**Hand-over after the visit: remote-controlled tracked firefighting robot**

The customer runs the fire brigade of a refinery and tank farm. They want an unmanned tracked carrier that takes hoses to a fire and throws water or foam, where heat, smoke or a likely explosion keeps crews back. It is driven by radio, with pictures for the operator.

What they need:

- **Water:** 150 L/s, from four 80 mm fire hoses at up to 1.6 MPa. Full jet or fog, with a throw of at least 85 m.
- **Aim:** 90° to each side, and from 25° below level to straight up. It should stay put at full flow wherever it aims.
- **Hoses:** it drags all four charged, a pull of up to 15 kN, and can drop them by remote control if it has to retreat.
- **Travel:** 9 km/h without hoses, over rubble and 200 mm kerbs.
- **Endurance:** two hours at full power without a stop.
- **Transport:** it rides in an equipment truck. The bay takes 2.6 m in length, 1.8 m in width and 1.7 m in height, and the tail lift takes 2,200 kg.
- **Surroundings:** radiant heat, embers, spray and foam, and falling debris. A roll-over must not crush the machinery.
- **Upkeep:** their own workshop maintains it. A damaged track must be changed without taking the running gear off the machine. Daily checks must need no lifting gear.
- **Safety:** a stop button on the machine that cuts all drives.

We expect to sell about 40 a year. Price matters moderately: they compare offers in the middle of the market, but they won't give up flow or pull to save money. Processes and suppliers are open.

---

## What the jet and the hoses ask of a two-tonne machine

I aim for 2,000 kg ready for work, or 19.6 kN. Four loads size the robot:

- **Jet:** 150 kg/s at 42 m/s gives 6.3 kN. I carry 6.7 kN.
- **Hose drag:** 15 kN, shared by two tow eyes.
- **Kerb:** the whole weight, 20 kN, on one sprocket.
- **Water:** 1.6 MPa in every pipe.

## Where the monitor, the tracks and the power go

| Choice | Taken | Alternative | Why it loses |
|---|---|---|---|
| Monitor | on the nose, elevation axis 931 mm up | on the deck, 1,473 mm up | A level side jet tips with 9.9 kN m instead of 6.2; the weight resists with 19.6 × 0.75 = 14.7 |
| Tracks | four modules, each pitching ±20° | two long rigid tracks | They seesaw on a kerb; the modules follow it, at the price of two more motors |
| Energy | 46 kW diesel | battery | 92 kWh at 0.15 kWh/kg is 610 kg, about 300 more than engine, cooler and fuel, and breaks the mass limit |
| Cage | the water pipes themselves | separate frame and piping | Two structures would need the same space |

The nose position has a price: a side jet there also turns the robot about its middle. I return to that in the check.

## Pulling 15 kN

Each module has a hydraulic wheel motor with a planetary gear and a spring brake. The pull needs 15,000 × 0.149 / 4 = 560 N m a sprocket. The motor gives 1,100 rated and 1,400 peak in its slow range. In the fast range, 194 rpm on a 149 mm radius is 10.9 km/h. The engine turns a tandem closed-loop pump, one section a side.

| Axis | Needs | Has |
|---|---|---|
| Track | 560 N m | 1,100 N m |
| Slew, elevation | friction and barrel weight, estimated under 100 N m | 12 × 68 × 0.37 = 300 N m |
| Door | 38 N m | gas spring, 53 N m |
| Nozzle pattern | to be tested | 500 N |

Camera pan and tilt come as a bought head with its own motors and encoders.

## A module that opens from outside

A 20 mm inner plate carries motor, pivot tube and ties. The 10 mm outer plate comes off for a belt change, so nothing that stands as welded may locate it. A register of 82.8 mm, cut on the pivot tube after welding, enters its 83 mm hole. The ties have flat ends, and their M12 bolts pass through 16 mm holes. The 83 mm hole also clears the 80 mm trunnion cap, so the module stays on the robot. The idler lets off by 40 mm to free the belt.

The module swings on a 60 mm trunnion in bronze bushes. A 40 mm peg in a curved slot ends its travel. With the module at its 20° stop, the kerb's lever is 428 mm and puts 20 × 428 / 115 = 74 kN on that peg, which bends it with 170 MPa.

Each arm has a 13 mm wire spring of about 440 N/mm. On a 355 mm arm, −1° to +3.5° gives 6 mm of droop and 22 mm of bump before a rubber pad takes over. That is little travel, and there is no damper; whether the hull bounces at 10.9 km/h must be worked out before release, and dampers added if it does.

## Water that is also the roll cage

Two hoses feed each side, so a DN80 hoop carries 75 L/s at 15.7 m/s in its 77.9 mm bore. Pressure stresses its 5.5 mm wall with only 11 MPa; the cage duty needs the rest. With 20 kN in the middle of the 1.01 m deck span, the pipe bends with 178 MPa. 304 yields near 210, so a harder fall bends it for good; how far toward the engine is to be worked out. The hoops meet in a collector under the monitor.

## Two swivels that the jet cannot turn

The jet's line crosses both the slew and the elevation axis, so its thrust loads neither gear. A self-locking worm holds each axis without a brake. One crossed roller bearing, 100 kN static, carries each swivel; I estimate its load at 43 kN. Both swivels share the same parts. Water that passes the O-ring leaves by a weep hole before it reaches the gear.

The nozzle's sleeve runs out to gather a jet, or draws back so that its teeth break the sheet into fog.

## Forty a year: cut, bend, turn, cast

No stamping die or permanent mould pays at this volume.

| Family | Material | Process and what it asks |
|---|---|---|
| Chassis, arms, track plates | S355 | saw, laser, weld; bores finished after welding |
| Trunnions, pins, axles, worms | 42CrMo4 | turn; grind the seats of axles and worms |
| Rollers, idlers, drums | C45 | turn from hollow stock |
| Sprockets | wear steel, 450 HB | laser |
| Cage and firewall | stainless 304 | mandrel bends, copes, laser, weld |
| Doors, panels, roof | DC01 | laser or punch, bend |
| Tanks | S235 | fold, weld |
| Monitor elbows | A356 | sand cast on one core, with draft |
| Swivel spigots | 304 | sand cast, turn |
| Swivel housings, nozzle | 6061-T6 | mill or turn, anodise |

Engine, pump, motors, belts, valves, couplings, bearings, lamps and cameras are bought.

## Hoses, looms and heat

The front motors' hoses run under the feed pipes, over the nose plate and through clamps on the front beam. The rear ones pass the floor in grommets. Hoses at the tracks and the monitor's cables wear fire sleeves. The firewall is shut toward the fire; cooling air enters through narrow door slots and the floor. Four mist heads a side wet the skin. The 24 V supply feeds the electric drives and the coils of pump and brakes behind one stop relay, whose coil current runs through the stop button.

## Building and servicing it

Chassis, arms and modules come first, then the engine bay. The welded cage is stood on its own chassis, so that its feet are drilled to suit, and shims fill the gaps. Monitor, doors and skin follow. Top-hung doors open the bay's sides, and the roof slides back off its hooks and lifts away, once the rain cap is off, the beacons are unplugged and its two locks are turned.

## Check against the brief

| Target | Verdict |
|---|---|
| Truck bay | Met: 2.33 × 1.60 × 1.50 m in 2.6 × 1.8 × 1.7, nozzle upright, aerials included |
| 2,200 kg | Not shown: 2,000 kg, fluids included, is an estimate without flow valve and tow hook; the parts must be summed and the first machine weighed |
| 150 L/s | Throat 3,550 mm² × 42 m/s = 149 L/s; the 0.7 MPa allowed for pipe losses must be worked out bend by bend, at 0.12 MPa a velocity head in the hoops and 0.18 in the monitor, then tested |
| 85 m throw, fog | To be tested |
| Aim | Met to the sides and upward: ±92° and +92° for 90°; −25° is the stop itself, so its screw must move to leave room for tolerance |
| Stay put at full flow | **Missed**; at 2,200 kg the grip needed is still 0.7 × 2,000 / 2,200 = 0.64, so will the brigade take less flow to the side and low ahead, on dry ground too? |
| 15 kN pull | Motors meet it, and so do the tow eyes (11.8 kN each) while they share it evenly; grip of 15 / 19.6 = 0.76 exists only on dry, hard ground, so **missed** when wet; 2,200 kg would still need 15 / 21.6 = 0.69, so which wet ground must it cross with all four hoses? |
| 9 km/h | Met: 10.9 |
| 200 mm kerb | To be tested; the nose clears it by 50 mm at rest, but by only 8 with the front on its pads and the rear let down, so the pads' squeeze must be worked out, and the nose raised if it touches |
| Two hours | Fuel met: 31 of the 36 L lie above the suction port, and last 2.4 h at about 13 L/h; cooling to be tested |
| Hose drop | **Missed** for hoses tied to the tow eyes: the couplings release by remote control, the eyes don't; one hook that opens under load with the couplings must replace them, rated for all 15 kN at the angles of a turn |
| Heat, embers, spray, foam, debris, roll-over | To be tested |
| Belt change, daily checks | Met by layout; to be timed. The idler frees 79 mm of belt, and the 22 mm horns need under 70 to pass it; the roof over the coolant cap is to be weighed for lifting by hand |
| Stop button | Provided; to be tested. Welded contacts in its one relay would keep the drives live, so the need for a second in series must be settled |
| Price | Not costed; a sum from suppliers' offers must come before release |

The weak spots are my own trade-offs. A level jet at 90° needs an estimated grip of 0.7, and wet ground may give half of that. Aimed ahead and 25° down, the margin against rearing is only about 1.2, and hose pull can use it up. Nothing on board limits flow by angle, so the operator must face the fire and slacken the hoses, and in the wet have the pump throttled too. A motor valve under the monitor, led by the swivels' encoders, must cut the flow, slowly enough to spare the hoses a surge, before the jet turns to where it would slide the machine in the wet or, with taut hoses, rear it. The flow for each angle is to be worked out and tested; the valve costs some of the 0.7 MPa. The nose stands 86 mm ahead of the belts and meets any sheer step above 250 mm first. The bulkheads' legs hang to 97 mm above the ground, 75 on the bump pads, so taller rubble between the tracks strikes them. How tall is the rubble that it must straddle?

## A jet that shoves and hoses that hold on

The model that follows has neither the flow valve nor the tow hook yet. Both hold up its release.

design.py (build123d, millimetres) builds the pieces and their assembly, and ends with product, the parts list, where each made piece names the folder of its shop programs. Its other words: bodies: what moves as one, the first standing still; joins: how the copies of a body hold; joints: a tree, each at 0 in the pose drawn; stops: copies that meet at the end of a range; loops: pins that close a linkage; couples: gears, screws, belts and cables; springs: their two ends; cables: drawn only; order: each copy with the way it comes from, and how far; show: about six seconds of the product at work; yearly: how many are made in a year; spec: the ratings, loads, sizes and flows of such a product; drives: what moves each axis; tools: tool points with their payload. Part 1 of 6:

FILE: design.py
import math
from contextlib import contextmanager
from functools import cache

from build123d import *


# ---- Chassis: x to the right, y forward, z up, the origin on the floor between the four modules
CLEARANCE = 250
RAIL_W, RAIL_H, RAIL_WALL = 60, 120, 6
RAIL_X = 440  # outer face
RAIL_TOP = CLEARANCE + RAIL_H
RAIL_Z = CLEARANCE + RAIL_H / 2
BAY_X = RAIL_X - RAIL_W
FRAME_REAR, FRAME_FRONT = -770, 750
FLOOR_Z, FLOOR_T = 336, 10  # top face
EYE_X, EYE_BOSS = 275, 25
PLATE = 10
NOSE_X, NOSE_W, NOSE_H, NOSE_END = 60, 80, 50, 1180
NOSE_TOP = CLEARANCE + NOSE_H + PLATE
INSERT_D, INSERT_L = 18, 15
GUSSET, GUSSET_X = 70, 405  # under the rails, at each bulkhead
EARTH_AT, EARTH_H, CABLE_LUG_T, CABLE_LUG_L = (410, 40), 20, 3, 48  # the earth point, on the right rail
CLINCH = {4: (5.4, 7.9, 2), 5: (6.4, 8.7, 2), 6: (8.7, 11, 4)}  # self-clinching nuts (the hardened kind in stainless): hole, body and height
WELD_GAP, SEAM_GAP, RING_GRIP = 0.1, 0.25, 0.02  # the last is a bearing's interference in its seat

# ---- Suspension
PIVOT_Y, PIVOT_Z = 480, 185
ARM_X = 280  # the arm's pin
ARM_PIN, ARM_BUSH, ARM_HUB, ARM_HUB_L = 30, 38, 60, 176
ARM_UP, ARM_DOWN, ARM_GAP, ARM_END, ARM_END_T = 36, 42, 90, 505, 25  # the cheeks reach so far up and down from the pin
SOLE_FROM, SOLE_TO = 305, 448  # the plate that shuts the arm below
WEB_X = 400
BAY_GAP = 186  # between two bulkheads
TOWER_X, TOWER_TOP, TOWER_EAR, TOWER_FOOT, CAP_T = 500, 346, 378, 125, 16
SPRING_X, SPRING_D, SPRING_WIRE, SPRING_L, SPRING_COILS = 476, 65, 13, 106, 4.6  # 440 N a mm
SPRING_STEEL = "EN 10270-2 FDSiCr, 1700 MPa"
SPRING_FREE = {"Front": 121, "Rear": 116.5}  # as fitted they give 6.6 and 4.6 kN, which carry the hull level with its tanks full
ADJUSTER_L = 45  # lets a spring off or takes it up by 4, which is 1.7 kN
SEAT_T, SPIGOT_H, WASHER_T = 8, 6, 4
SEAT_Z = PIVOT_Z + ARM_UP + SEAT_T
PAD_T, PAD_X, DROOP_X = 12, 406, 470
ARM_RANGE = (-1, 3.5)  # 6 of droop and 22 of bump at the track, which takes 2.9 kN more before the pad touches
DROOP_PIN = (DROOP_X, PIVOT_Z - ARM_DOWN - ARM_PIN / 2 + (DROOP_X - ARM_X) * math.tan(math.radians(ARM_RANGE[0])))
TRUNNION, TRUNNION_FROM, TRUNNION_TO, TRUNNION_PCD = 60, 385, 745, 36
PEG_R, PEG_D, PEG_L, PEG_PLAY = 115, 40, 24, 0.75  # a kerb's 20 kN on the sprocket is 74 kN on the peg, and bends it with 170 MPa
PITCH_RANGE = 20

# ---- Track module: wheels as (y, z) of the front right one
TRACK_X, BELT_W, LINKS = 635, 230, 30
BELT_IN, BELT_OUT, LUG_TOP, HORN_H = 10, 12, 28, 22  # from the line of the cords; the last from the belt's inner face
SPROCKET, SPROCKET_R, TEETH, SPROCKET_T = (925, 215), 149, 13, 20
IDLER, IDLER_D = (245, 130), 184
ROLLERS, ROLLER_D = [(429 + 128 * k, 93) for k in range(3)], 110
TAKE_UP, LET_OFF = 12, 40  # the idler's travel: out to tension the belt, and in to lever it off
WHEEL_L, WHEEL_SHOULDER, HORN_ROOM, AXLE_HOLE = 150, 8, 76, 26
AXLE_D, BEARING_D, BEARING_W = 25, 52, 15  # 6205-2RS
IDLER_AXLE_D, IDLER_BEARING_D, IDLER_BEARING_W = 35, 80, 21  # 6307-2RS: 19 kN static each, for 12.4 at the motor's peak
AXLE_PLAY, AXLE_END_D, AXLE_END_L, SPIGOT_PLAY = 0.02, 20, 9, 0.3  # g6 in the bearings; the spigot in each plate
KEEPER_SCREWS = [(-36, 0), (36, 0)]  # beside the axle of the roller next to the sprocket
PLATE_GAP, INNER_T, OUTER_T = 160, 20, 8
INNER_X = TRACK_X - PLATE_GAP / 2 - INNER_T  # inboard face of the inner plate
OUTER_X = TRACK_X + PLATE_GAP / 2 + PLATE  # outboard face of the outer plate
TUBE_D, TUBE_L, BUSH_D, BUSH_L = 85, 205, 70, 50
TUBE_X = INNER_X + TUBE_L / 2
REGISTER_D, REGISTER_L, REGISTER_PLAY = 83, 28, 0.2  # the tube's outer end, which locates and carries the outer plate; its shoulder stays clear of the plate
BUSH_FLANGE, BUSH_GRIP, JOURNAL_PLAY = 4.6, 0.08, 0.14  # pressing a bush in takes up half the play
TIES, TIE_D = [(395, 190), (715, 258), (775, 105)], 40  # welded to the inner plate; the outer one is bolted to their flat ends
TIE_HOLE = 16  # for a tie's M12 bolt, wherever the welding leaves the tie
LUG_Y, LUG_T, LUG_H, JACK_L, JACK_OUT = 326, 16, 44, 90, 18  # the idler's jack screws, far enough off the plates for a ring spanner or a socket
BLOCK_L, BLOCK_H, BLOCK_T, FLATS, FLATS_PLAY = 60, 48, 25, 20, 0.4  # the blocks that they push, which sit on the flats of the idler's axle
MOTOR_D, MOTOR_L, MOTOR_FLANGE, MOTOR_PILOT = 140, 104, 14, 140
MOTOR_PCD, MOTOR_SCREWS = 170, 10
MOTOR_PORTS = [(side * 20, -depth) for depth in (76, 42) for side in (-1, 1)]  # each elbow turns all round beside the others
PORT_FLAT = 62
ELBOW_SWING = {1: 25, -1: 50}  # inboard from straight ahead, on the front and the rear motors; the front ones point away from the feed pipes
HUB_PCD, HUB_BOLTS, HUB_PILOT = 108, 5, 72
DRUM_D, DRUM_BORE, DRUM_L, DRUM_FACE, DRUM_PCD = 180, 136, 60, 12, 160
COVER_T, COVER_X, COVER_L, COVER_SLOPE = 3, 793, 355, 11
COVER_AT = {1: (630, 393), -1: (-500, 368)}  # the top's front edge, on the front and the rear module
COVER_BOLTS = [(-105, 132), (230, 128), (-80, 250), (65, 235)]  # back along the top, and down from it

# ---- Water pipes, which are the roll cage too: DN80
PIPE_D, PIPE_WALL, PIPE_X, BEND_R = 88.9, 5.5, 430, 100
RISER_FOOT, RISER_LEAN, RISER_L, TEE_FROM = (-720, 376), 4, 730, 270
HOOP_Z, DECK_RAIL_Z, POST_Y, POST_JOINT = 1205, 1045, 775, 700
HUMP_Y, NOSE_DROP = -360, 155
BRANCH_DIP, INLET_DIP = 40, 15
INLETS = {"Upper": (-835, 912), "Lower": (-783, 740)}  # the knee of each branch
NECK_L, COLLAR_L, COLLAR_D, COLLAR_PCD = 34, 56, 120, 105
COPE_R = 10.5
FOOT_T, FOOT_BOLTS, FOOT_BOLT_Z, FOOT_HOLE = 6, (394, 419), 347, 12
SHIM_T = 3  # under pillars and collector: picked from 0.5 to 6 to fill what the welding leaves
DRAIN_X = 456
MIST_Y, MIST_DIP = 20, 30  # a mist valve on the inner side of each hoop, under the deck
PILLAR_D, PILLAR_Y, PILLAR_TOP, PILLAR_MITRE = 60.3, -235, 1074.8, 32  # its top: where it points at the hoop's centre line
CROSS_D, CROSS_WALL, CROSS_L = 48.3, 3, 788
FEED_Z, COLLECTOR_D, COLLECTOR_TOP = 408, 139.7, 486  # room for the torch above and below the feed pipes
FEED_R = 270  # clear of a front motor and its elbows with the module on its upper stop and the bump pad crushed
MONITOR_Y = 1080
FLANGE_T = 22

# ---- Skin
SKIN = 2
SIDE_T = 4
SIDE_X = RAIL_X + SIDE_T  # the face that doors and panels lie on
DOOR_X, PANEL_X = 478, 460
DOOR_REAR, DOOR_BOTTOM, DOOR_TOP, PANEL_BOTTOM = -200, 392, 984, 385
HINGE_X, HINGE_Z, DOOR_OPEN = 474, 991, 90
STRUT_X, STRUT_Y, STRUT_TOP, STRUT_FOOT = 455, 100, 896, 641  # lifts 53 N m against the door's 38
DOOR_LOCKS = [(490, 432), (40, 432)]
SIDE_CAMERA = (165, 780)
MIST_HEADS = [(594, 503), (253, 503), (-102, 503), (-456, 497)]
MARKERS = [(730, 412), (-575, 410)]
PANEL_SCREWS = (438, 636, 835)
CONSOLE, CONSOLE_W, CONSOLE_H = (-463, 875), 250, 168
CONSOLE_SCREWS = [(a * 113, b * 60) for a in (-1, 1) for b in (-1, 1)]
STOP_AT, START_AT, HORN_AT, KEY_AT, DISPLAY_AT = (82, 42), (82, -4), (82, -46), (-78, -50), (-38, 22)
SOCKETS_AT = [(14, -48), (-16, -48)]  # for the cable remote and for service
TRIM_T, TRIM_SLOT, TRIM_PITCH = 1.5, 6, 12.5
TRIMS = {  # the slotted face (top front, top rear, bottom rear, bottom front); its height; the spread of its top, rear and front bevels
    "front": ([(742, 719), (639, 713), (463, 530), (757, 530)], 27, 28, 48, 10),
    "long": ([(440, 694), (25, 666), (92, 530), (280, 530)], 27, 26, 25, 12),
    "middle": ([(-88, 660), (-175, 655), (-175, 530), (-25, 530)], 27, 22, 16, 10),
    "fourth": ([(-340, 637), (-399, 634), (-459, 514), (-333, 514)], 20, 18, 18, 10),
    "last": ([(-494, 624), (-608, 616), (-612, 514), (-545, 514)], 20, 16, 12, 10),
}
DOOR_TRIMS = ("front", "long", "middle")
GRILLE_Y, GRILLE_X, GRILLE_CREASE, GRILLE_BOTTOM, GRILLE_SWEEP = -830, 378, 128, 340, 0.17
VEE_Z, LEDGE_Y, LEDGE_Z = 822, -770, 1075
CROSS_Z = LEDGE_Z - SKIN + CROSS_D / 2
HEX_AF, HEX_PITCH = 9.5, 12
LOUVRE_W, LOUVRE_H, LOUVRE_PITCH, LOUVRE_FIRST = 16, 7, 27.5, 30
LOUVRE_LENGTHS = (140, 224, 308, 386, 470, 552, 552, 552)
REAR_LOCK, TAIL_LAMP, REAR_CAMERA_Z, HOSE_GROMMET = (221, 519), (354, 415), 788, (335, 1030)
CAMERA_SCREWS = [(-27, 0), (27, 0)]
WORK_LAMP_X, AERIAL_X, LEDGE_FITTINGS_Y, LEDGE_SCREWS = 250, 352, -745, (-130, 0, 130)
ROOF_X, ROOF_Z, ROOF_REAR, ROOF_EAVE, ROOF_R, ROOF_BREAK = 383, 1245, -699, 1126, 60, -385
ROOF_LOCK, BEACON, EXHAUST = (208, 1164), (279, -498), (120, -448)
DECK_Z, FIREWALL_Y, FIREWALL_T = 1050, 660, 4
BOWS, ROOF_BOW, BOW_SCREWS, BOW_SCREW_Y, BOW_T = (-155, 230), -566, (-330, 0, 330), 24, 3
HOOK_X, HOOK_DROP, HOOK_NOSE = 355, 48, 12  # the roof slides forward until its four hooks lie under the bows
ROOF_SOCKET_X, ROOF_SOCKET_Z = -315, 1214
FRONT_LAMPS = [(side * x, z) for side in (-1, 1) for x, z in ((290, 940), (290, 620))]
FRONT_CAMERA = (-130, 992)
HEAD_Y, HEAD_AF, HEAD_Z, HEAD_H, TILT_AT = 490, 300, 1235, 100, (100, 1185)
COWL_WAY, OIL_FILLER = (-260, 600), (250, 400)

WATERWAY, ELBOW_WALL, ELBOW_R = 100, 8, 75
GASKET = 1.5
JOINT_PCD, JOINT_SQUARE, CAST_FLANGE = 178, 148, 14
HOUSING_R, HOUSING_H, LID_H, RACE_CAP_T, SWIVEL_L = 110, 96, 30, 8, 152
SPIGOT_D, RACE_D, RACE_W = 120, 180, 25  # RB 12025
SHAFT_GRIP = 0.01  # k5, in a bearing
MODULE, WHEEL_TEETH, WORM_D, WORM_Z, WORM_BOX = 2.5, 68, 32, 70, 95
LEAD_ANGLE = math.degrees(math.asin(MODULE / WORM_D))
WORM_LEAD = math.pi * MODULE / math.cos(math.radians(LEAD_ANGLE))
WHEEL_D = WHEEL_TEETH * WORM_LEAD / math.pi
WORM_X = (WHEEL_D + WORM_D) / 2
BACKLASH = 0.4
WORM_COVER_T = 6
WORM_SCREWS = [(a * 30, b * 17) for a in (-1, 1) for b in (-1, 1)]
SLEW_Z = COLLECTOR_TOP + FLANGE_T
NECK_Z = SLEW_Z + SWIVEL_L
NECK_STRAIGHT, LOOP_H = 24, 172
ELEVATION_Z = NECK_Z + NECK_STRAIGHT + ELBOW_R + LOOP_H
OUTLET_REACH, OUTLET_LEG = NECK_STRAIGHT + ELBOW_R, 108
NECK_REACH = OUTLET_REACH + SWIVEL_L  # the jet's line meets both axes, so its thrust turns neither
NOZZLE_Z = ELEVATION_Z + OUTLET_LEG + GASKET
NOZZLE_FLANGE, NOZZLE_PCD, NOZZLE_D, SLEEVE_D, SLEEVE_STEP = 165, 142, 120, 156, 120
ACTUATOR_R, FOG, JET = 100, -20, 40
SLEW_RANGE, ELEVATION_RANGE = (-92, 92), (-115, 2)

# ---- Engine bay
CRANK_Z, ENGINE_FACE, FAN_Z = 560, 90, 720
ENGINE_FEET, MOUNT_H = [(side * 230, y) for side in (-1, 1) for y in (-420, 50)], 50  # under the front of the block and the flywheel housing
COOLER_FEET = [(side * 345, y) for side in (-1, 1) for y in (-685, -625)]
TANK_T, TANK_FOOT, BOSS_H = 4, 32, 6
OIL_TANK = (-378, 378, 130, 620, 722, 995)  # x, y and z from and to: 70 l at the sight glass, two minutes of the charge pump's flow, under 25 l of air
FUEL_TANK = (-378, -92, 168, 582, 340, 718)  # 36 l at the filler's mouth, under 4 l of air
OIL_PORTS, FUEL_PORTS = [(378, 330, 775), (378, 200, 950)], [(-378, 230, 390), (-378, 230, 670)]  # suction and return
OIL_GLASS, FUEL_VENT, VENT_WAY = (378, 310, 922), (-378, 300, 696), (-356, 72)
OIL_PIPE_D, OIL_PIPE_WALL, OIL_PIPE_R, RETURN_REACH, RETURN_DROP = 33.7, 2.6, 70, 150, 185  # the return ends 157 under the oil
WEIR_Y, WEIR_END = 265, -250  # between return and suction
WEIR_VENT, WEIR_VENT_D = (320, 965), 20  # lets air across when a slope puts the free end under oil
STRAINER_D, STRAINER_L = 64, 140
FUEL_FILLER, FILLER_RING_T = (450, 613), 15
OIL_SENDER, FUEL_SENDER, OIL_DRAIN, FUEL_DRAIN, DRAIN_WAY = (-378, 540, 755), (-378, 330, 390), (310, 560), (-150, 300), (170, 560)
HANDHOLE, HANDHOLE_D, HANDHOLE_RIM, HANDHOLE_PCD = (460, 845), 140, 190, 166
FUEL_THREAD, OIL_THREAD, OIL_BOSS_L = 16, 27, 12  # M16x1.5 and M27x2 ports
BATTERY, BATTERY_X, BATTERY_Y = (260, 173, 205), BAY_X - 130.2, (278, 451)
STRAP_PAD, PAD_SQUEEZE = 4, 0.8
FILTER_Y = 517
PRESSURE_PORTS = (285, 345)  # y of the two loops' gauge ports, on top of the pump
VALVE_AT = (322, -200)
VALVE_SCREWS = [(a * 38, b * 108) for a in (-1, 1) for b in (-1, 1)]
STAND_X, STAND_Y, STAND_W, STAND_TOP, STAND_T = -290, -55, 280, 960, 3
BOX_Z, RADIO_Z, FUSES_Z = 540, 730, 880
BOARD_L, BOARD_W, BOARD_T = 200, 130, 1.6
BOARD_HOLES = [(a * 93, b * 58) for a in (-1, 0, 1) for b in (-1, 1)]
PLUGS = {"J1": (-84, 47), "J2": (-45.6, 43), "J3": (-9.6, 43), "J4": (8, 46), "J5": (24, 46), "J6": (48, 46), "J7": (78, 46), "J8": (56, -54), "J9": (36, -54), "J10": (-44, -54),
         "J11": (-77, -54), "J12": (-61, -54)}  # pin 1, y downward
HOSE_WAY = (325, 285)  # through the bulkheads
FLOOR_WAYS = [(side * HOSE_WAY[0], -470) for side in (-1, 1)]
CLAMP_H, CLAMP_SCREWS = 66, [(-33, 0), (33, 0)]  # DIN 3015-1, group 6
FRONT_WAY = (62, RAIL_TOP + CLAMP_H / 2)  # the front motors' hoses, over the front beam and through the firewall
FLOOR_VENTS, FLOOR_SLOT = [((0, -PIVOT_Y), 16, 160), ((10, 235), 7, 230)], 10  # the middle, count and length of each row of slots
STAY_SCREWS = [(-153, 908), (-153, 926)]


def cos(angle):
    return math.cos(math.radians(angle))


def sin(angle):
    return math.sin(math.radians(angle))


def tan(angle):
    return math.tan(math.radians(angle))


def ring(count, diameter, start=0.0):
    """Points evenly spaced on a circle."""
    return [(diameter / 2 * cos(start + 360 * k / count), diameter / 2 * sin(start + 360 * k / count)) for k in range(count)]


def rounded_path(corners, radii, closed):
    """Straights and arcs through the corners."""
    edges, spans, count = [], [], len(corners)
    for k, (here, radius) in enumerate(zip(corners, radii)):
        if not radius or not closed and k in (0, count - 1):
            spans.append((here, None, here))
            continue
        back, on = (corners[k - 1] - here).normalized(), (corners[(k + 1) % count] - here).normalized()
        half_angle = back.get_angle(on) / 2
        leg = radius / tan(half_angle)
        spans.append((here + back * leg, here + (back + on).normalized() * (radius / sin(half_angle) - radius), here + on * leg))
    for k, (start, middle, end) in enumerate(spans):
        if middle is not None:
            edges.append(Edge.make_three_point_arc(start, middle, end))
        if (closed or k < count - 1) and (spans[(k + 1) % count][0] - end).length > 1e-6:
            edges.append(Edge.make_line(end, spans[(k + 1) % count][0]))
    return Wire(edges)


def outline(points, plane=Plane.XY):
    """A sketch from its corners: (x, y), or (x, y, radius) for a round one."""
    if sum(a[0] * b[1] - a[1] * b[0] for a, b in zip(points, [*points[1:], points[0]])) < 0:
        points = points[::-1]
    corners = [plane.from_local_coords((p[0], p[1], 0)) for p in points]
    return Face(rounded_path(corners, [p[2] if len(p) > 2 else 0 for p in points], True))


def both_sides(points):
    """The right half of an outline, and its mirror image."""
    return [*points, *((-p[0], *p[1:]) for p in reversed(points))]


def half_section(points):
    """The sketch of a turned piece: (diameter, z), or (diameter, z, chamfer)."""
    flat = [Vector(p[0] / 2, p[1]) for p in points]
    corners = []
    for k, (p, here) in enumerate(zip(points, flat)):
        beside = (flat[k - 1], flat[(k + 1) % len(flat)])
        corners += [here + (other - here).normalized() * p[2] for other in beside] if len(p) > 2 else [here]
    return outline([(c.X, c.Y) for c in corners], Plane.XZ)


def wrapped(circles):
    """The edges of a band that runs anticlockwise round the circles (x, y, radius): its arcs and straights."""
    angles = []
    for (x0, y0, r0), (x1, y1, r1) in zip(circles, [*circles[1:], circles[0]]):
        angles.append(math.degrees(math.atan2(y1 - y0, x1 - x0) - math.acos((r0 - r1) / math.hypot(x1 - x0, y1 - y0))))
    rim = lambda c, angle: Vector(c[0] + c[2] * cos(angle), c[1] + c[2] * sin(angle))
    edges = []
    for k, circle in enumerate(circles):
        arrive, leave = angles[k - 1], angles[k]
        edges.append(Edge.make_three_point_arc(rim(circle, arrive), rim(circle, arrive + (leave - arrive) % 360 / 2), rim(circle, leave)))
        edges.append(Edge.make_line(rim(circle, leave), rim(circles[(k + 1) % len(circles)], leave)))
    return edges


def inset(points, margins):
    """A polygon with each side (from its point to the next) moved in by its margin."""
    turn = math.copysign(1, sum(a[0] * b[1] - a[1] * b[0] for a, b in zip(points, [*points[1:], points[0]])))
    sides = []
    for a, b, margin in zip(points, [*points[1:], points[0]], margins):
        length = math.dist(a, b)
        nx, ny = turn * (a[1] - b[1]) / length, turn * (b[0] - a[0]) / length
        sides.append((nx, ny, nx * a[0] + ny * a[1] + margin))
    cross = lambda p, q: ((p[2] * q[1] - q[2] * p[1]) / (p[0] * q[1] - q[0] * p[1]), (p[0] * q[2] - q[0] * p[2]) / (p[0] * q[1] - q[0] * p[1]))
    return [cross(sides[k - 1], sides[k]) for k in range(len(sides))]


def facet_normal(points):
    return sum((a.cross(b) for a, b in zip(points, [*points[1:], points[0]])), Vector()).normalized()


def common_side(first, second):
    """The sides along which two facets meet, or None."""
    for i, (a, b) in enumerate(zip(first, [*first[1:], first[0]])):
        along = (b - a).normalized()
        for j, (c, d) in enumerate(zip(second, [*second[1:], second[0]])):
            spots = sorted((p - a).dot(along) for p in (c, d))
            if all((p - a).cross(along).length < 1e-3 for p in (c, d)) and min(spots[1], (b - a).length) - max(spots[0], 0) > 1:
                return i, j, (d - c).dot(along) > 0


def folded(t, outside, facets, radius=None, radii=None, openings=None, relief=0):
    """Bent sheet from the flat facets of its outer skin. The first faces the way of outside; each later one is bent from the first one that it meets,
    and leaves a seam for welding where it meets others. radii and openings go by facet; each bend stops short of its corners by relief."""
    facets = [[Vector(p) for p in facet] for facet in facets]
    if facet_normal(facets[0]).dot(Vector(outside)) < 0:
        facets[0].reverse()
    margins, bends = [[0.0] * len(facet) for facet in facets], []
    for k in range(1, len(facets)):
        met = [j for j in range(k) if common_side(facets[j], facets[k])]
        if common_side(facets[met[0]], facets[k])[2]:
            facets[k].reverse()
        for j in met:
            i, own, _ = common_side(facets[j], facets[k])
            n, m = facet_normal(facets[j]), facet_normal(facets[k])
            along = (facets[j][(i + 1) % len(facets[j])] - facets[j][i]).normalized()
            angle, convex = n.get_angle(m), n.cross(m).dot(along) > 0
            inner = (radii or {}).get(k, radius or t)
            margin = (inner + t * convex) * tan(angle / 2) if j == met[0] else t * convex * tan(angle / 2) + SEAM_GAP
            margins[j][i] = margins[k][own] = margin
            if j == met[0]:
                bends.append((j, i, k, own, along, angle, convex, inner))
    flats, solids = [], []
    for k, facet in enumerate(facets):
        plane = Plane(facet[0], x_dir=facet[1] - facet[0], z_dir=facet_normal(facet))
        local = [tuple(plane.to_local_coords(p))[:2] for p in facet]
        flats.append([plane.from_local_coords((*p, 0)) for p in inset(local, margins[k])])
        solids.append(Solid.extrude(Face(Wire.make_polygon(flats[k]), (openings or {}).get(k, [])), plane.z_dir * -t))
    for j, i, k, own, along, angle, convex, inner in bends:
        start, n = flats[j][i], facet_normal(facets[j])
        ends = [[(flats[f][(side + e) % len(flats[f])] - start).dot(along) for e in (0, 1)] for f, side in ((j, i), (k, own))]
        a, b = start + along * (max(map(min, ends)) + relief), start + along * (min(map(max, ends)) - relief)
        centre = a - n * (inner + t) if convex else a + n * inner
        solids.append(Solid.revolve(Face(Wire.make_polygon([a, b, b - n * t, a - n * t])), angle, Axis(centre, along if convex else -along)))
    return solids[0].fuse(*solids[1:], glue=True, tol=1e-4)


def lip(a, b, way, short=0.0):
    """The facet of a flange on the edge from a to b, drawn in by short at both ends."""
    a, b = Vector(a), Vector(b)
    step = (b - a).normalized() * short
    return [a + step, b - step, b - step + Vector(way), a + step + Vector(way)]


def rod(start, end, diameter):
    """A cylinder from one point to another."""
    run = Vector(end) - Vector(start)
    return Solid.make_cylinder(diameter / 2, run.length, Plane(start, z_dir=run))


def block(x0, x1, y0, y1, z0, z1, radius=0):
    """A block between its faces, with round upright corners."""
    return Solid.extrude(outline([(x, y, radius) for x, y in ((x0, y0), (x1, y0), (x1, y1), (x0, y1))], Plane.XY.offset(z0)), (0, 0, z1 - z0))


def swept_pipe(corners, radii, diameter, bore=0):
    """A pipe along straights and bends."""
    path = rounded_path([Vector(c) for c in corners], radii, False)
    start = Plane(corners[0], z_dir=Vector(corners[1]) - Vector(corners[0]))
    return Solid.sweep(Face(Wire.make_circle(diameter / 2, start), [Wire.make_circle(bore / 2, start)] if bore else []), path)


def seat(origin, z=(0, 0, 1), x=None):
    """A place: the piece's origin, and where its z and x point."""
    z = Vector(z).normalized()
    x = Vector(x) if x is not None else Vector(1, 0, 0) if abs(z.X) < 0.9 else Vector(0, 0, 1)
    return Location(Plane(Vector(origin), x_dir=x - z * x.dot(z), z_dir=z))


BASE = (Align.CENTER, Align.CENTER, Align.MIN)
HANGING = (Align.CENTER, Align.CENTER, Align.MAX)


# ================================================================ Chassis
def box_section(width, height, plane=Plane.XY):
    with BuildSketch(plane) as section:
        RectangleRounded(width, height, 2 * RAIL_WALL)
        RectangleRounded(width - 2 * RAIL_WALL, height - 2 * RAIL_WALL, RAIL_WALL, mode=Mode.SUBTRACT)
    return section.sketch


def mitred_beam(length):
    """A side of the frame along x, its long face toward -y."""
    with BuildPart() as beam:
        extrude(box_section(RAIL_W, RAIL_H, Plane.YZ), length / 2, both=True)
        extrude(outline(both_sides([(length / 2 + 1, -RAIL_W / 2 - 1), (length / 2 - RAIL_W - 1, RAIL_W / 2 + 1)])), RAIL_H, both=True, mode=Mode.INTERSECT)
    return beam.part


RAIL_MIDDLE = (FRAME_FRONT + FRAME_REAR) / 2
PILLAR_SCREWS = [(RAIL_X - 35, PILLAR_Y + side * 50) for side in (-1, 1)]


def side_rail(side):
    with BuildPart() as rail:
        add(mitred_beam(FRAME_FRONT - FRAME_REAR))
        with Locations(*[(side * (y - RAIL_MIDDLE), RAIL_X - RAIL_W / 2 - x, RAIL_H / 2) for x, y in PILLAR_SCREWS]):
            Hole(INSERT_D / 2, RAIL_WALL + 1)
    return rail.part


def make_left_rail():
    return side_rail(-1)


def make_right_rail():
    return side_rail(1)


def make_front_beam():
    with BuildPart() as beam:
        add(mitred_beam(2 * RAIL_X))
        with Locations(*[(side * FRONT_WAY[0] + x, 0, RAIL_H / 2) for side in (-1, 1) for x, _ in CLAMP_SCREWS]):
            Hole(6 / 2, RAIL_WALL + 1)
    return beam.part


def make_hose_clamp():
    with BuildPart() as clamp:
        add(block(-43, 43, -15, 15, 0, CLAMP_H, 4))
        add(rod((0, -15, CLAMP_H / 2), (0, 15, CLAMP_H / 2), 45), mode=Mode.SUBTRACT)
        with Locations(*CLAMP_SCREWS):
            Hole(6.6 / 2)
    return clamp.part


def make_rear_beam():
    with BuildPart() as beam:
        add(mitred_beam(2 * RAIL_X))
        with BuildSketch(Plane.XZ.offset(RAIL_W / 2)):
            with Locations(*[(side * x, FOOT_BOLT_Z - RAIL_Z) for side in (-1, 1) for x in FOOT_BOLTS]):
                Circle(INSERT_D / 2)
            with Locations((-EYE_X, 0), (EYE_X, 0)):
                Circle(22 / 2)
        extrude(amount=-RAIL_WALL, mode=Mode.SUBTRACT)
    return beam.part


def make_thread_insert():
    """Welded into a beam's wall in its bevel and dressed flush, to give an M10 bolt its length of thread."""
    with BuildPart() as sleeve:
        revolve(half_section([(10, -INSERT_L), (INSERT_D - WELD_GAP, -INSERT_L, 1), (INSERT_D - WELD_GAP, 0, 2.5), (10, 0)]), Axis.Z)
    return sleeve.part


def make_eye_boss():
    with BuildPart() as boss:
        revolve(half_section([(20, 0), (56, 0), (56, EYE_BOSS, 2), (20, EYE_BOSS)]), Axis.Z)  # DIN 580 M20
    return boss.part


def make_bulkhead():
    """A cross plate that carries the rails, the arms' pins and the spring towers."""
    inside, outside, floor = BAY_X - WELD_GAP, RAIL_X + WELD_GAP, FLOOR_Z - FLOOR_T
    with BuildPart() as plate:
        extrude(outline(both_sides([(ARM_X - 70, CLEARANCE, 20), (ARM_X - 45, TOWER_FOOT, 25), (DROOP_X - 60, TOWER_FOOT, 20),
                                    (DROOP_X - 30, DROOP_PIN[1] - 28, 20), (TOWER_X, DROOP_PIN[1] - 28, 20), (TOWER_X, TOWER_EAR, 16), (outside, TOWER_EAR, 3),
                                    (outside, CLEARANCE, 5), (inside, CLEARANCE, 5), (inside, floor)])), PLATE / 2, both=True)
        with Locations(*[(side * x, z) for side in (-1, 1) for x, z in ((ARM_X, PIVOT_Z), DROOP_PIN)]):
            Hole(ARM_PIN / 2)
        with Locations(*[(side * HOSE_WAY[0], HOSE_WAY[1]) for side in (-1, 1)]):
            Hole(56 / 2)
    return plate.part


def make_tower_gusset():
    """x runs along the rail, away from the bulkhead; its corner clears their weld."""
    with BuildPart() as gusset:
        extrude(outline([(10, 0), (GUSSET, 0), (GUSSET, -8), (8, -GUSSET), (0, -GUSSET), (0, -10)]), OUTER_T / 2, both=True)
    return gusset.part


def make_earth_boss():
    """Its face is kept bare of paint."""
    with BuildPart() as boss:
        revolve(half_section([(10, 0), (28, 0), (28, EARTH_H, 1), (10, EARTH_H)]), Axis.Z)
    return boss.part


def make_cable_lug():
    with BuildPart() as lug:
        add([block(-11, 24, -10, 10, 0, CABLE_LUG_T, 6), rod((20, 0, 6), (CABLE_LUG_L, 0, 6), 14)])
        Hole(10.5 / 2)
    return lug.part


def make_spring_cap():
    with BuildPart() as cap:
        add(block(RAIL_X - SPRING_X, TOWER_X - SPRING_X, WELD_GAP - BAY_GAP / 2, BAY_GAP / 2 - WELD_GAP, 0, CAP_T, 3))
        Hole(16 / 2)
    return cap.part


def make_bump_pad():
    with BuildPart() as pad:
        add(block(-20, 20, -50, 50, -PAD_T, 0, 5))
    return pad.part


def tank_screws(tank):
    x0, x1, y0, y1 = tank[:4]
    return [(x, y) for x in (x0 + 35, x1 - 35) for y in (y0 - TANK_FOOT / 2 - 2, y1 + TANK_FOOT / 2 + 2)]


STRAP_ENDS = (BATTERY_Y[0] - BATTERY[1] / 2 - 0.2, BATTERY_Y[1] + BATTERY[1] / 2 + 0.2)
STRAP_SCREWS = [(BATTERY_X, STRAP_ENDS[0] - 22), (BATTERY_X, STRAP_ENDS[1] + 22)]
STAND_SCREWS = [(STAND_X - 28, STAND_Y + side * 100) for side in (-1, 1)]
VALVE_FEET = [(VALVE_AT[0] + x, VALVE_AT[1] + y) for x, y in VALVE_SCREWS]
FLOOR_SCREWS = [*tank_screws(OIL_TANK), *tank_screws(FUEL_TANK), *COOLER_FEET, *STRAP_SCREWS, *STAND_SCREWS, *VALVE_FEET]


def make_floor():
    with BuildPart() as floor:
        add(block(-BAY_X, BAY_X, FRAME_REAR + RAIL_W, FRAME_FRONT - RAIL_W, -FLOOR_T, 0, 8))
        with Locations(*FLOOR_SCREWS):
            Hole(8 / 2)
        with Locations(*ENGINE_FEET):
            Hole(13.5 / 2)
        with Locations(*FLOOR_WAYS):
            Hole(56 / 2)
        with Locations((0, -200)):
            Hole(70 / 2)  # under the sump plug
        with Locations((0, FILTER_Y)):
            Hole(104 / 2)  # the oil filter comes out through it
        with Locations(FUEL_DRAIN):
            Hole(46 / 2)
        with Locations(DRAIN_WAY, VENT_WAY):
            Hole(22 / 2)
        with BuildSketch():  # cool air from under the hull
            for middle, count, length in FLOOR_VENTS:
                with Locations(middle):
                    with GridLocations(2 * FLOOR_SLOT + 2, 0, count, 1):
                        SlotOverall(length, FLOOR_SLOT, rotation=90)
        extrude(amount=-FLOOR_T, mode=Mode.SUBTRACT)
    return floor.part


def make_nose_beam():
    with BuildPart() as beam:
        extrude(box_section(NOSE_W, NOSE_H), NOSE_END - FRAME_FRONT)
    return beam.part


COLLECTOR_SCREWS = [(side * 120, y) for side in (-1, 1) for y in (-165, 80)]


def make_nose_plate():
    with BuildPart() as plate:
        add(block(-140, 140, FRAME_FRONT - MONITOR_Y, NOSE_END - MONITOR_Y, -PLATE, 0, 5))
        with Locations(*COLLECTOR_SCREWS):
            Hole(14 / 2)
        Hole(32 / 2)  # round the collector's drain
    return plate.part


def make_nose_end():
    with BuildPart() as plate:
        add(block(-NOSE_X - 48, NOSE_X + 48, CLEARANCE, NOSE_TOP, 0, OUTER_T, 8))
        with Locations(*[(side * NOSE_X, CLEARANCE + 20) for side in (-1, 1)]):
            Hole(9 / 2)  # drains
    return plate.part


def make_battery_stop():
    with BuildPart() as bar:
        add(block(0, 15, -150, 150, 0, PLATE))
    return bar.part


def make_lock_lug():
    with BuildPart() as lug:
        extrude(outline(both_sides([(30, 0), (15, REAR_LOCK[1] - 47 - RAIL_TOP, 4)])), -SIDE_T)
    return lug.part


def make_arm_hub(stock=0):
    """Bored through for its bushes after welding; stock is what is left in the bore until then, a side."""
    with BuildPart() as hub:
        end, bore = ARM_HUB_L / 2, ARM_BUSH - 2 * stock
        revolve(half_section([(bore, -end, 1 + stock), (ARM_HUB, -end, 1), (ARM_HUB, end, 1), (bore, end, 1 + stock)]), Axis.Z)
        add([rod((0, ARM_HUB / 2, 0), (0, 0, 0), 5), rod((0, ARM_HUB / 2, 0), (0, ARM_HUB / 2 - 8, 0), 6)], mode=Mode.SUBTRACT)  # grease nipple
    return hub.part


def flanged_bush(bore, outside, length, flange):
    """A bronze bush for an H7 seat."""
    with BuildPart() as bush:
        revolve(half_section([(bore, -length, 0.5), (outside + BUSH_GRIP, -length, 1), (outside + BUSH_GRIP, 0), (flange, 0), (flange, BUSH_FLANGE, 0.5), (bore, BUSH_FLANGE, 1)]), Axis.Z)
    return bush.part


def make_arm_bush():
    return flanged_bush(ARM_PIN, ARM_BUSH, 30, 50)


def make_pivot_bush():
    return flanged_bush(TRUNNION, BUSH_D, BUSH_L, 80)


ARM_PIN_L = BAY_GAP + 2 * PLATE


def make_arm_pin():
    with BuildPart() as pin:
        revolve(half_section([(0, 8), (38, 8, 1), (38, 0), (ARM_PIN - JOURNAL_PLAY, 0), (ARM_PIN - JOURNAL_PLAY, 0.5 - ARM_PIN_L, 1), (12, 0.5 - ARM_PIN_L), (12, 28 - ARM_PIN_L), (0, 28 - ARM_PIN_L)]), Axis.Z)
    return pin.part


def make_pin_washer():
    with BuildPart() as washer:
        Cylinder(40 / 2, WASHER_T, align=BASE)
        Hole(13 / 2)
    return washer.part


def make_arm_cheek():
    with BuildPart() as cheek:
        add(block(0, ARM_END - ARM_X, -ARM_DOWN, ARM_UP, -PLATE / 2, PLATE / 2))
        Cylinder(ARM_DOWN, PLATE)
        Hole(ARM_HUB / 2 + WELD_GAP)
    return cheek.part


def make_arm_web():
    with BuildPart() as web:
        add(block(-ARM_GAP / 2, ARM_GAP / 2, -ARM_DOWN, ARM_UP, -PLATE / 2, PLATE / 2))
        Hole(TRUNNION / 2 + WELD_GAP)
    return web.part


def make_arm_end():
    side, ear, half = ARM_GAP / 2 + PLATE + 8, PEG_R + PEG_D, ARM_UP + SEAT_T
    with BuildPart() as plate:
        extrude(outline([(-side, -half, 5), (ear, -half, 36), (ear, half, 36), (-side, half, 5)]), ARM_END_T / 2, both=True)
        Hole(TRUNNION / 2 + WELD_GAP)
        with Locations((PEG_R, 0)):
            Hole(PEG_D / 2 + WELD_GAP)
    return plate.part


def make_spring_seat():
    """With the sole it makes a box of the arm, which the peg's 8.5 kN m twists with 60 MPa."""
    with BuildPart() as plate:
        add(block(SOLE_FROM - SPRING_X, ARM_END - SPRING_X, -ARM_GAP / 2 - PLATE / 2, ARM_GAP / 2 + PLATE / 2, -SEAT_T, 0, 3))
    return plate.part


def make_arm_sole():
    with BuildPart() as plate:
        add(block(SOLE_FROM, SOLE_TO, -ARM_GAP / 2 - PLATE / 2, ARM_GAP / 2 + PLATE / 2, -SEAT_T, 0, 3))
    return plate.part


SPRING_BORE, CUP_SINK = SPRING_D - 2 * SPRING_WIRE, 6


def make_spring_spigot():
    with BuildPart() as spigot:
        Cylinder(SPRING_BORE / 2 - 1, SPIGOT_H, align=BASE)
        Hole(20 / 2)  # plug weld
    return spigot.part


def make_front_spring():
    """Ground at its ends, shot-peened and preset. With the arm on its pad it is 8 from solid, and bears 710 MPa by EN 13906-1."""
    return plain_ring(SPRING_BORE, SPRING_D, SPRING_L)


def make_rear_spring():
    return plain_ring(SPRING_BORE, SPRING_D, SPRING_L)


def make_spring_cup():
    with BuildPart() as cup:
        revolve(half_section([(0, -14), (SPRING_BORE - 2, -14, 2), (SPRING_BORE - 2, 0), (SPRING_D, 0), (SPRING_D, 7, 1), (16.5, 7), (16.5, -CUP_SINK), (0, -CUP_SINK)]), Axis.Z)
    return cup.part


GREASE_DEPTH = 95


def make_trunnion():
    length, journal = TRUNNION_TO - TRUNNION_FROM, TRUNNION_TO - ARM_END - ARM_END_T
    with BuildPart() as shaft:
        revolve(half_section([(0, -length), (TRUNNION, -length, 2), (TRUNNION, -journal), (TRUNNION - JOURNAL_PLAY, -journal), (TRUNNION - JOURNAL_PLAY, 0, 2), (0, 0)]), Axis.Z)
        with Locations(*ring(2, TRUNNION_PCD, 90)):
            Hole(10 / 2, 24)
        Hole(10 / 2, 10)  # M10x1 for the grease nipple
        Hole(9 / 2, GREASE_DEPTH)
        add(rod((0, 0, 8 - GREASE_DEPTH), (TRUNNION, 0, 8 - GREASE_DEPTH), 5), mode=Mode.SUBTRACT)
    return shaft.part


def make_trunnion_cap():
    with BuildPart() as cap:
        Cylinder(80 / 2, OUTER_T, align=BASE)
        with Locations(*ring(2, TRUNNION_PCD, 90)):
            Hole(11 / 2)
        Hole(15 / 2)
    return cap.part


def make_stop_peg():
    with BuildPart() as peg:
        revolve(half_section([(0, 3 - ARM_END_T), (PEG_D, 3 - ARM_END_T, 1), (PEG_D, PEG_L, 1), (0, PEG_L)]), Axis.Z)
    return peg.part


# ================================================================ Track module
BELT_CIRCLES = [(*IDLER, IDLER_D / 2 + BELT_IN), (*ROLLERS[-1], ROLLER_D / 2 + BELT_IN), (*SPROCKET, SPROCKET_R)]


def belt_face(out):
    return Face(Wire(wrapped([(y, z, r + out) for y, z, r in BELT_CIRCLES])))


def belt_stations(shift):
    """A plane at each link, x along the belt and z out of it; with no shift, one lies at the sprocket's tip."""
    edges = wrapped(BELT_CIRCLES)
    total = sum(edge.length for edge in edges)
    arrive = edges[4].position_at(0) - Vector(SPROCKET)
    first = sum(edge.length for edge in edges[:4]) - SPROCKET_R * math.atan2(arrive.Y, arrive.X)
    for k in range(LINKS):
        run = (first + (k + shift) * total / LINKS) % total
        for edge in edges:
            if run <= edge.length:
                along = edge.tangent_at(run / edge.length)
                yield Plane(edge.position_at(run / edge.length), x_dir=along, z_dir=(along.Y, -along.X, 0))
                break
            run -= edge.length


def make_track_belt():
    """Rubber track 230 x 72 x 30, with zigzag lugs, two rows of guide horns and a pocket for each tooth."""
    zigzag = [(-8, 13), (-8, 30), (14, 62), (-12, 96), (-12, BELT_W / 2)]
    lug = lambda side, width, height: Wire.make_polygon([(s + way * width / 2, side * across, height) for way in (1, -1) for s, across in zigzag[::way]])
    shoulder = lambda side: Plane((0, side * 70, LUG_TOP + 1), z_dir=(0, -side * 0.28, -1))
    lugs = {side: Solid.make_loft([lug(side, 44, BELT_OUT - 7), lug(side, 26, LUG_TOP + 1)], True).split(shoulder(side)) for side in (-1, 1)}
    horn = outline(both_sides([(20, 0), (8, -BELT_IN - HORN_H)]), Plane.XZ)
    with BuildPart() as belt:
        extrude(belt_face(BELT_OUT), BELT_W / 2, both=True)
        extrude(belt_face(BELT_OUT + 9), 3, both=True)
        add([plane * lugs[side] for side in (-1, 1) for plane in belt_stations(0.25 * side)])
        extrude(belt_face(LUG_TOP), BELT_W, both=True, mode=Mode.INTERSECT)
        extrude(belt_face(-BELT_IN), BELT_W, both=True, mode=Mode.SUBTRACT)
        add([plane * (Pos(0, across, 0) * Solid.extrude(horn, (0, 18, 0))) for plane in belt_stations(0.5) for across in (-34, 16)])
        add([plane * block(-23, 23, -12, 12, -20, 9) for plane in belt_stations(0)], mode=Mode.SUBTRACT)
    return belt.part


def module_plate(shape, thickness, pivot_hole, tie_hole):
    """What the two plates of a module share: holes for pivot, axles and ties, the idler's slot and a hand hole."""
    with BuildPart() as plate:
        with BuildSketch():
            add(shape)
            with Locations((PIVOT_Y, PIVOT_Z)):
                Circle(pivot_hole / 2, mode=Mode.SUBTRACT)
            with Locations(*ROLLERS):
                Circle(AXLE_END_D / 2, mode=Mode.SUBTRACT)
            with Locations(*TIES):
                Circle(tie_hole / 2, mode=Mode.SUBTRACT)
            with Locations((IDLER[0] + (LET_OFF - TAKE_UP) / 2, IDLER[1])):
                RectangleRounded(LET_OFF + TAKE_UP + IDLER_AXLE_D + 1, FLATS + FLATS_PLAY, 3, mode=Mode.SUBTRACT)
            with Locations((668, 208)):
                RectangleRounded(70, 44, 6, mode=Mode.SUBTRACT)
        extrude(amount=thickness / 2, both=True)
    return plate.part

def make_inner_plate():
    """Carries the motor: a kerb's 20 kN on the sprocket bends it with 110 MPa."""
    sweep_angle = PITCH_RANGE - math.degrees(PEG_PLAY / PEG_R)
    with BuildPart() as plate:
        add(module_plate(Face(Wire(wrapped([(IDLER[0] + 5, IDLER[1], 78), (ROLLERS[-1][0], 102, 52), (*SPROCKET, 126)]))), INNER_T, TUBE_D + 2 * WELD_GAP, AXLE_END_D))
        with BuildSketch():
            with BuildLine(mode=Mode.PRIVATE) as travel:
                CenterArc((PIVOT_Y, PIVOT_Z), PEG_R, -sweep_angle, 2 * sweep_angle)
            SlotArc(travel.edges()[0], PEG_D + 2 * PEG_PLAY)
            with Locations(SPROCKET):
                Circle(MOTOR_PILOT / 2 + 0.2)
                with Locations(*ring(MOTOR_SCREWS, MOTOR_PCD)):
                    Circle(10 / 2)
            with Locations(ROLLERS[-1]):
                with Locations(*KEEPER_SCREWS):
                    Circle(8 / 2)
        extrude(amount=INNER_T, both=True, mode=Mode.SUBTRACT)
    return plate.part


def make_outer_plate():
    """Comes off for a change of track. It sits on the pivot tube's register, the axles' spigots clock it, and the ties' bolts clamp it."""
    with BuildSketch() as shape:
        add(outline([(180, 48, 45), (700, 48, 60), (900, 79, 12), (860, 334, 12), (180, 201, 45)]))
        with Locations(SPROCKET):
            Circle(DRUM_D / 2 + 4, mode=Mode.SUBTRACT)
    return module_plate(shape.sketch, PLATE, REGISTER_D, TIE_HOLE)


def make_pivot_tube(stock=0):
    """Bored through after welding, like the arm's hub, and its register cut in the same set-up; with stock, it is the tube as it is welded in."""
    end, bore, register = TUBE_L / 2, BUSH_D - 2 * stock, REGISTER_D - REGISTER_PLAY
    nose = [(TUBE_D, end, 1 + (TUBE_D - register) / 2)] if stock else [(TUBE_D, end - REGISTER_L), (register, end - REGISTER_L), (register, end, 1)]
    with BuildPart() as tube:
        revolve(half_section([(bore, -end, 1 + stock), (TUBE_D, -end, 1), *nose, (bore, end, 1 + stock)]), Axis.Z)
    return tube.part


def spigot_bar(diameter, welded=False):
    """A bar between the plates, with a tapped spigot in each; a welded one has a plain spigot in the inner plate, and a flat, tapped end against the outer."""
    shoulder, end, spigot = PLATE_GAP / 2, PLATE_GAP / 2 + AXLE_END_L, AXLE_END_D - SPIGOT_PLAY
    half = [(diameter, shoulder, 0.5), (spigot, shoulder), (spigot, end, 1)]
    nose, face = (half[:1], shoulder) if welded else (half, end)
    outer = [*nose, (12, face), (12, face - AXLE_HOLE), (0, face - AXLE_HOLE)]
    inner = [*half, (0, end)] if welded else outer
    with BuildPart() as bar:
        revolve(half_section([*outer, *((p[0], -p[1], *p[2:]) for p in reversed(inner))]), Axis.Z)
    return bar.part


def make_plate_tie():
    return spigot_bar(TIE_D, welded=True)


AXLE_WASHER_T = 4


def make_axle_washer():
    with BuildPart() as washer:
        Cylinder(32 / 2, AXLE_WASHER_T, align=BASE)
        Hole(13 / 2)
    return washer.part


def make_axle_keeper():
    with BuildPart() as keeper:
        with BuildSketch():
            SlotCenterToCenter(2 * KEEPER_SCREWS[1][0], 30)
        extrude(amount=AXLE_WASHER_T)
        Hole(13 / 2)
        with Locations(*KEEPER_SCREWS):
            Hole(9 / 2)
    return keeper.part


STANDOFF_L, POST_HOLE = COVER_X - COVER_T - OUTER_X, 24


def make_cover_post():
    with BuildPart() as post:
        revolve(half_section([(0, 0), (20, 0), (20, STANDOFF_L, 0.5), (10, STANDOFF_L), (10, STANDOFF_L - POST_HOLE), (0, STANDOFF_L - POST_HOLE)]), Axis.Z)
    return post.part


def make_tension_lug():
    with BuildPart() as lug:
        extrude(outline([(-JACK_OUT, -LUG_H / 2), (13, -LUG_H / 2, 10), (13, LUG_H / 2, 10), (-JACK_OUT, LUG_H / 2)]), LUG_T / 2, both=True)
        Hole(10 / 2)
    return lug.part


def make_tension_block():
    """Hands the jack screw's push to the axle itself; the bolt in the axle's end only clamps it to the plate."""
    with BuildPart() as slide:
        add(block(-BLOCK_L / 2, BLOCK_L / 2, -BLOCK_H / 2, BLOCK_H / 2, 0, BLOCK_T, 8))
        with BuildSketch():
            Circle((IDLER_AXLE_D + FLATS_PLAY) / 2)
            Rectangle(BLOCK_L, FLATS + FLATS_PLAY, mode=Mode.INTERSECT)
        extrude(amount=BLOCK_T, mode=Mode.SUBTRACT)
    return slide.part


def track_wheel(diameter, tread_end, bearing_d, bearing_w):
    """Two treads beside the belt's horns, and a bearing seat at each end."""
    end, waist, hub, bore, seat_d = WHEEL_L / 2, diameter - 2 * HORN_H - 4, bearing_d + 24, bearing_d - WHEEL_SHOULDER, bearing_d - RING_GRIP
    side = [(waist, HORN_ROOM / 2), (diameter, HORN_ROOM / 2), (diameter, tread_end, 2), (hub, tread_end), (hub, end, 1), (seat_d, end, 1), (seat_d, end - bearing_w), (bore, end - bearing_w)]
    with BuildPart() as wheel:
        revolve(half_section([*side, *((p[0], -p[1], *p[2:]) for p in reversed(side))]), Axis.Z)
    return wheel.part


def make_roller():
    return track_wheel(ROLLER_D, 70, BEARING_D, BEARING_W)


def make_idler():
    return track_wheel(IDLER_D, 62, IDLER_BEARING_D, IDLER_BEARING_W)


def make_axle():
    return spigot_bar(AXLE_D - AXLE_PLAY)


IDLER_ENDS = {side: PLATE_GAP / 2 + plate + BLOCK_T - 2 for side, plate in ((-1, INNER_T), (1, PLATE))}  # each stops 2 short of its block's face


def idler_axle_blank():
    inner, outer = ([(IDLER_AXLE_D - AXLE_PLAY, side * end, 1), (12, side * end), (12, side * (end - AXLE_HOLE)), (0, side * (end - AXLE_HOLE))] for side, end in IDLER_ENDS.items())
    with BuildPart() as blank:
        revolve(half_section([*outer, *reversed(inner)]), Axis.Z)
    return blank.part


def make_idler_axle():
    """Runs right through both plates and both blocks, on two flats; the motor's peak, 12.4 kN a side, bends it with 160 MPa."""
    with BuildPart() as axle:
        add(idler_axle_blank())
        for side, end in IDLER_ENDS.items():
            with BuildSketch(Plane.XY.offset(side * end)):
                Circle(IDLER_AXLE_D)
                Rectangle(IDLER_AXLE_D + 2, FLATS, mode=Mode.SUBTRACT)
            extrude(amount=side * (PLATE_GAP / 2 - end), mode=Mode.SUBTRACT)
    return axle.part


def wheel_spacer(axle, outside):
    length = (PLATE_GAP - WHEEL_L) / 2 - 0.1  # the wheel floats, so the bolts put no thrust on its bearings
    with BuildPart() as spacer:
        revolve(half_section([(axle + 0.2, 0, 0.3), (outside, 0, 0.3), (outside, length, 0.3), (axle + 0.2, length, 0.3)]), Axis.Z)
    return spacer.part


def make_axle_spacer():
    return wheel_spacer(AXLE_D, 32)


def make_idler_spacer():
    return wheel_spacer(IDLER_AXLE_D, 45)


def make_sprocket():
    root, tip = SPROCKET_R - BELT_IN, SPROCKET_R + 8
    with BuildPart() as sprocket:
        with BuildSketch():
            Circle(root)
            with PolarLocations(0, TEETH):
                add(outline([(root - 6, -20), (tip, -9, 6), (tip, 9, 6), (root - 6, 20)]))
            Circle(DRUM_BORE / 2, mode=Mode.SUBTRACT)
            with Locations(*ring(6, DRUM_PCD)):
                Circle(11 / 2, mode=Mode.SUBTRACT)
        extrude(amount=SPROCKET_T / 2, both=True)
    return sprocket.part


def make_drive_drum():
    web = DRUM_L - DRUM_FACE
    with BuildPart() as drum:
        revolve(half_section([(DRUM_BORE, 0, 1), (DRUM_D, 0, 1), (DRUM_D, DRUM_L, 4), (HUB_PILOT, DRUM_L, 1), (HUB_PILOT, web, 1), (DRUM_BORE, web)]), Axis.Z)
        with Locations(*[(x, y, DRUM_L) for x, y in ring(HUB_BOLTS, HUB_PCD)]):
            Hole(13.5 / 2, DRUM_FACE + 1)
        with Locations(*ring(6, DRUM_PCD)):
            Hole(10 / 2, 22)
    return drum.part


HUB_FACE = TRACK_X + SPROCKET_T / 2 + DRUM_L - DRUM_FACE - INNER_X


def make_travel_motor():
    """The case of a two-speed travel drive with its gearing and brake; x is up, and z = 0 the face of its flange."""
    with BuildPart() as motor:
        revolve(half_section([(0, -MOTOR_L - 3), (22, -MOTOR_L - 3, 2), (22, -MOTOR_L), (70, -MOTOR_L), (74, 2 - MOTOR_L), (116, 2 - MOTOR_L), (120, -MOTOR_L), (MOTOR_D, -MOTOR_L, 3), (MOTOR_D, 14 - MOTOR_L),
                              (MOTOR_D - 6, 15 - MOTOR_L), (MOTOR_D - 6, 19 - MOTOR_L), (MOTOR_D, 20 - MOTOR_L), (MOTOR_D, -MOTOR_FLANGE), (190, -MOTOR_FLANGE), (190, 0), (MOTOR_PILOT, 0),
                              (MOTOR_PILOT, 50, 2), (124, 50), (124, HUB_FACE - 23), (70.2, HUB_FACE - 23), (70.2, 70), (0, 70)]), Axis.Z)
        add(block(PORT_FLAT, MOTOR_D, -50, 50, -88, -MOTOR_FLANGE - 4), mode=Mode.SUBTRACT)
        add([rod((PORT_FLAT, y, z), (PORT_FLAT - 14, y, z), 16) for y, z in MOTOR_PORTS], mode=Mode.SUBTRACT)
        with Locations(*ring(MOTOR_SCREWS, MOTOR_PCD, 90)):
            Hole(11 / 2)
    return motor.part


def make_travel_motor_hub():
    with BuildPart() as hub:
        revolve(half_section([(0, 70.2), (70, 70.2), (70, HUB_FACE - 22.8), (132, HUB_FACE - 22.8), (132, HUB_FACE, 1), (HUB_PILOT - 0.06, HUB_FACE), (HUB_PILOT - 0.06, HUB_FACE + 10, 2), (0, HUB_FACE + 10)]), Axis.Z)
        with Locations(*[(x, y, HUB_FACE) for x, y in ring(HUB_BOLTS, HUB_PCD)]):
            Hole(12 / 2, 22)
        with Locations((14, 14, HUB_FACE + 10)):
            add(hexagon(14, 0, 6))  # the oil plug
    return hub.part


GUARD_R, GUARD_ARC, GUARD_MIDDLE = MOTOR_D / 2 + 1, 170, -45


def make_motor_guard():
    with BuildPart() as guard:
        with BuildSketch(Plane.XZ.rotated((0, 0, -GUARD_ARC / 2))):
            with Locations((GUARD_R, 0)):
                Rectangle(COVER_T, MOTOR_L - MOTOR_FLANGE - SIDE_T, align=(Align.MIN, Align.MIN))
        revolve(axis=Axis.Z, revolution_arc=GUARD_ARC)
    return guard.part


def make_guard_ring():
    with BuildPart() as plate:
        Cylinder(200 / 2, SIDE_T, align=BASE)
        Hole(GUARD_R)
        with Locations(*ring(MOTOR_SCREWS, MOTOR_PCD, 90)):
            Hole(11 / 2)
    return plate.part


def make_hose_elbow():
    with BuildPart() as elbow:
        with BuildSketch():
            RegularPolygon(19 / 2, 6, major_radius=False, rotation=0)
        extrude(amount=20)
        Cylinder(16 / 2, 11, align=HANGING)  # M16x1.5
        add(swept_pipe([(0, 0, 19), (0, 0, 50), (24, 0, 50)], [0, 16, 0], 11))
    return elbow.part


@cache
def make_right_track_cover():
    """x is across the robot, y forward along the top, and z = 0 the top."""
    inner, top, knee, side = 570, 755, 783, COVER_X
    at = lambda x, back, down: Vector(x - side, -back, -down)
    rim = Vector(-26, -28, -225 / 14)
    rear = [at(top, COVER_L, 0), at(knee, COVER_L, 30), at(side, 400, 85), at(side, 400, 135)]
    with BuildPart() as cover:
        add(folded(COVER_T, (1, 0, 0), [
            [at(side, -115, 85), rear[2], rear[3], at(side, 250, 150), at(side, 50, 278), at(side, -150, 274), at(side, -140, 125)],
            [at(knee, -12, 30), rear[1], rear[2], at(side, -115, 85)],
            [at(top, 0, 0), rear[0], rear[1], at(knee, -12, 30)],
            [at(inner, 0, 0), at(inner, COVER_L, 0), rear[0], at(top, 0, 0)],
            [at(inner, COVER_L, 0), rear[0], at(742, COVER_L + 28, 30), at(inner, COVER_L + 28, 30)],
            lip(at(inner, 0, 0), at(inner, COVER_L, 0), (0, 0, -30), 8),
            lip(rear[1], rear[2], rim),
            lip(rear[2], rear[3], rim),
            [rear[0], rear[1], rear[1] + rim, at(742, COVER_L + 28, 30)]], radius=4))
        with BuildSketch(Plane.YZ):
            with Locations(*[(-back, -down) for back, down in COVER_BOLTS]):
                Circle(11 / 2)
            for k in range(5):
                back, (base, apex) = -95 + 32 * k, ((178, 220), (220, 178))[k % 2]
                add(outline([(-back - 23, -base, 2), (-back + 23, -base, 2), (-back, -apex, 2)]))
        extrude(amount=-COVER_T, mode=Mode.SUBTRACT)
    return cover.part


def make_left_track_cover():
    with BuildPart() as cover:
        add(mirror(make_right_track_cover(), Plane.YZ, mode=Mode.PRIVATE))
    return cover.part


# ================================================================ Water pipes and roll cage
PIPE_BORE = PIPE_D - 2 * PIPE_WALL
BRANCH_ANGLE = 90 - BRANCH_DIP - RISER_LEAN  # between riser and branch
KNEE = (BRANCH_DIP - INLET_DIP) / 2


def riser_y(z):
    return RISER_FOOT[0] + (z - RISER_FOOT[1]) * tan(RISER_LEAN)


def branch_run(which):
    """How far up the riser a branch leaves, and its length to the knee."""
    y, z = INLETS[which][0] - RISER_FOOT[0], INLETS[which][1] - RISER_FOOT[1]
    length = (z * sin(RISER_LEAN) - y * cos(RISER_LEAN)) / sin(BRANCH_ANGLE)
    return y * sin(RISER_LEAN) + z * cos(RISER_LEAN) + length * cos(BRANCH_ANGLE), length


HOOP = [(riser_y(HOOP_Z), HOOP_Z), (HUMP_Y, HOOP_Z), (HUMP_Y + HOOP_Z - DECK_RAIL_Z, DECK_RAIL_Z), (POST_Y - NOSE_DROP, DECK_RAIL_Z), (POST_Y, DECK_RAIL_Z - NOSE_DROP)]
RISER_TOP = (RISER_FOOT[0] + RISER_L * sin(RISER_LEAN), RISER_FOOT[1] + RISER_L * cos(RISER_LEAN))
FEED_RUN, FEED_STOP = math.hypot(PIPE_X, MONITOR_Y - POST_Y), 47
FEED_ANGLE = math.degrees(math.atan2(MONITOR_Y - POST_Y, PIPE_X))


def straight_pipe(start, end, diameter=PIPE_D, wall=PIPE_WALL):
    with BuildPart() as pipe:
        revolve(half_section([(diameter - 2 * wall, start), (diameter, start), (diameter, end), (diameter - 2 * wall, end)]), Axis.Z)
    return pipe.part


def cope(z, heading, reach):
    """The square wedge in which two pipes of one size meet; its point lies on the axis."""
    arm = lambda angle: (reach * sin(angle), z + reach * cos(angle))
    return outline([(0, z, COPE_R), arm(heading - 45), (reach * sin(heading) / sin(45), z + reach * cos(heading) / sin(45)), arm(heading + 45)], Plane.YZ)
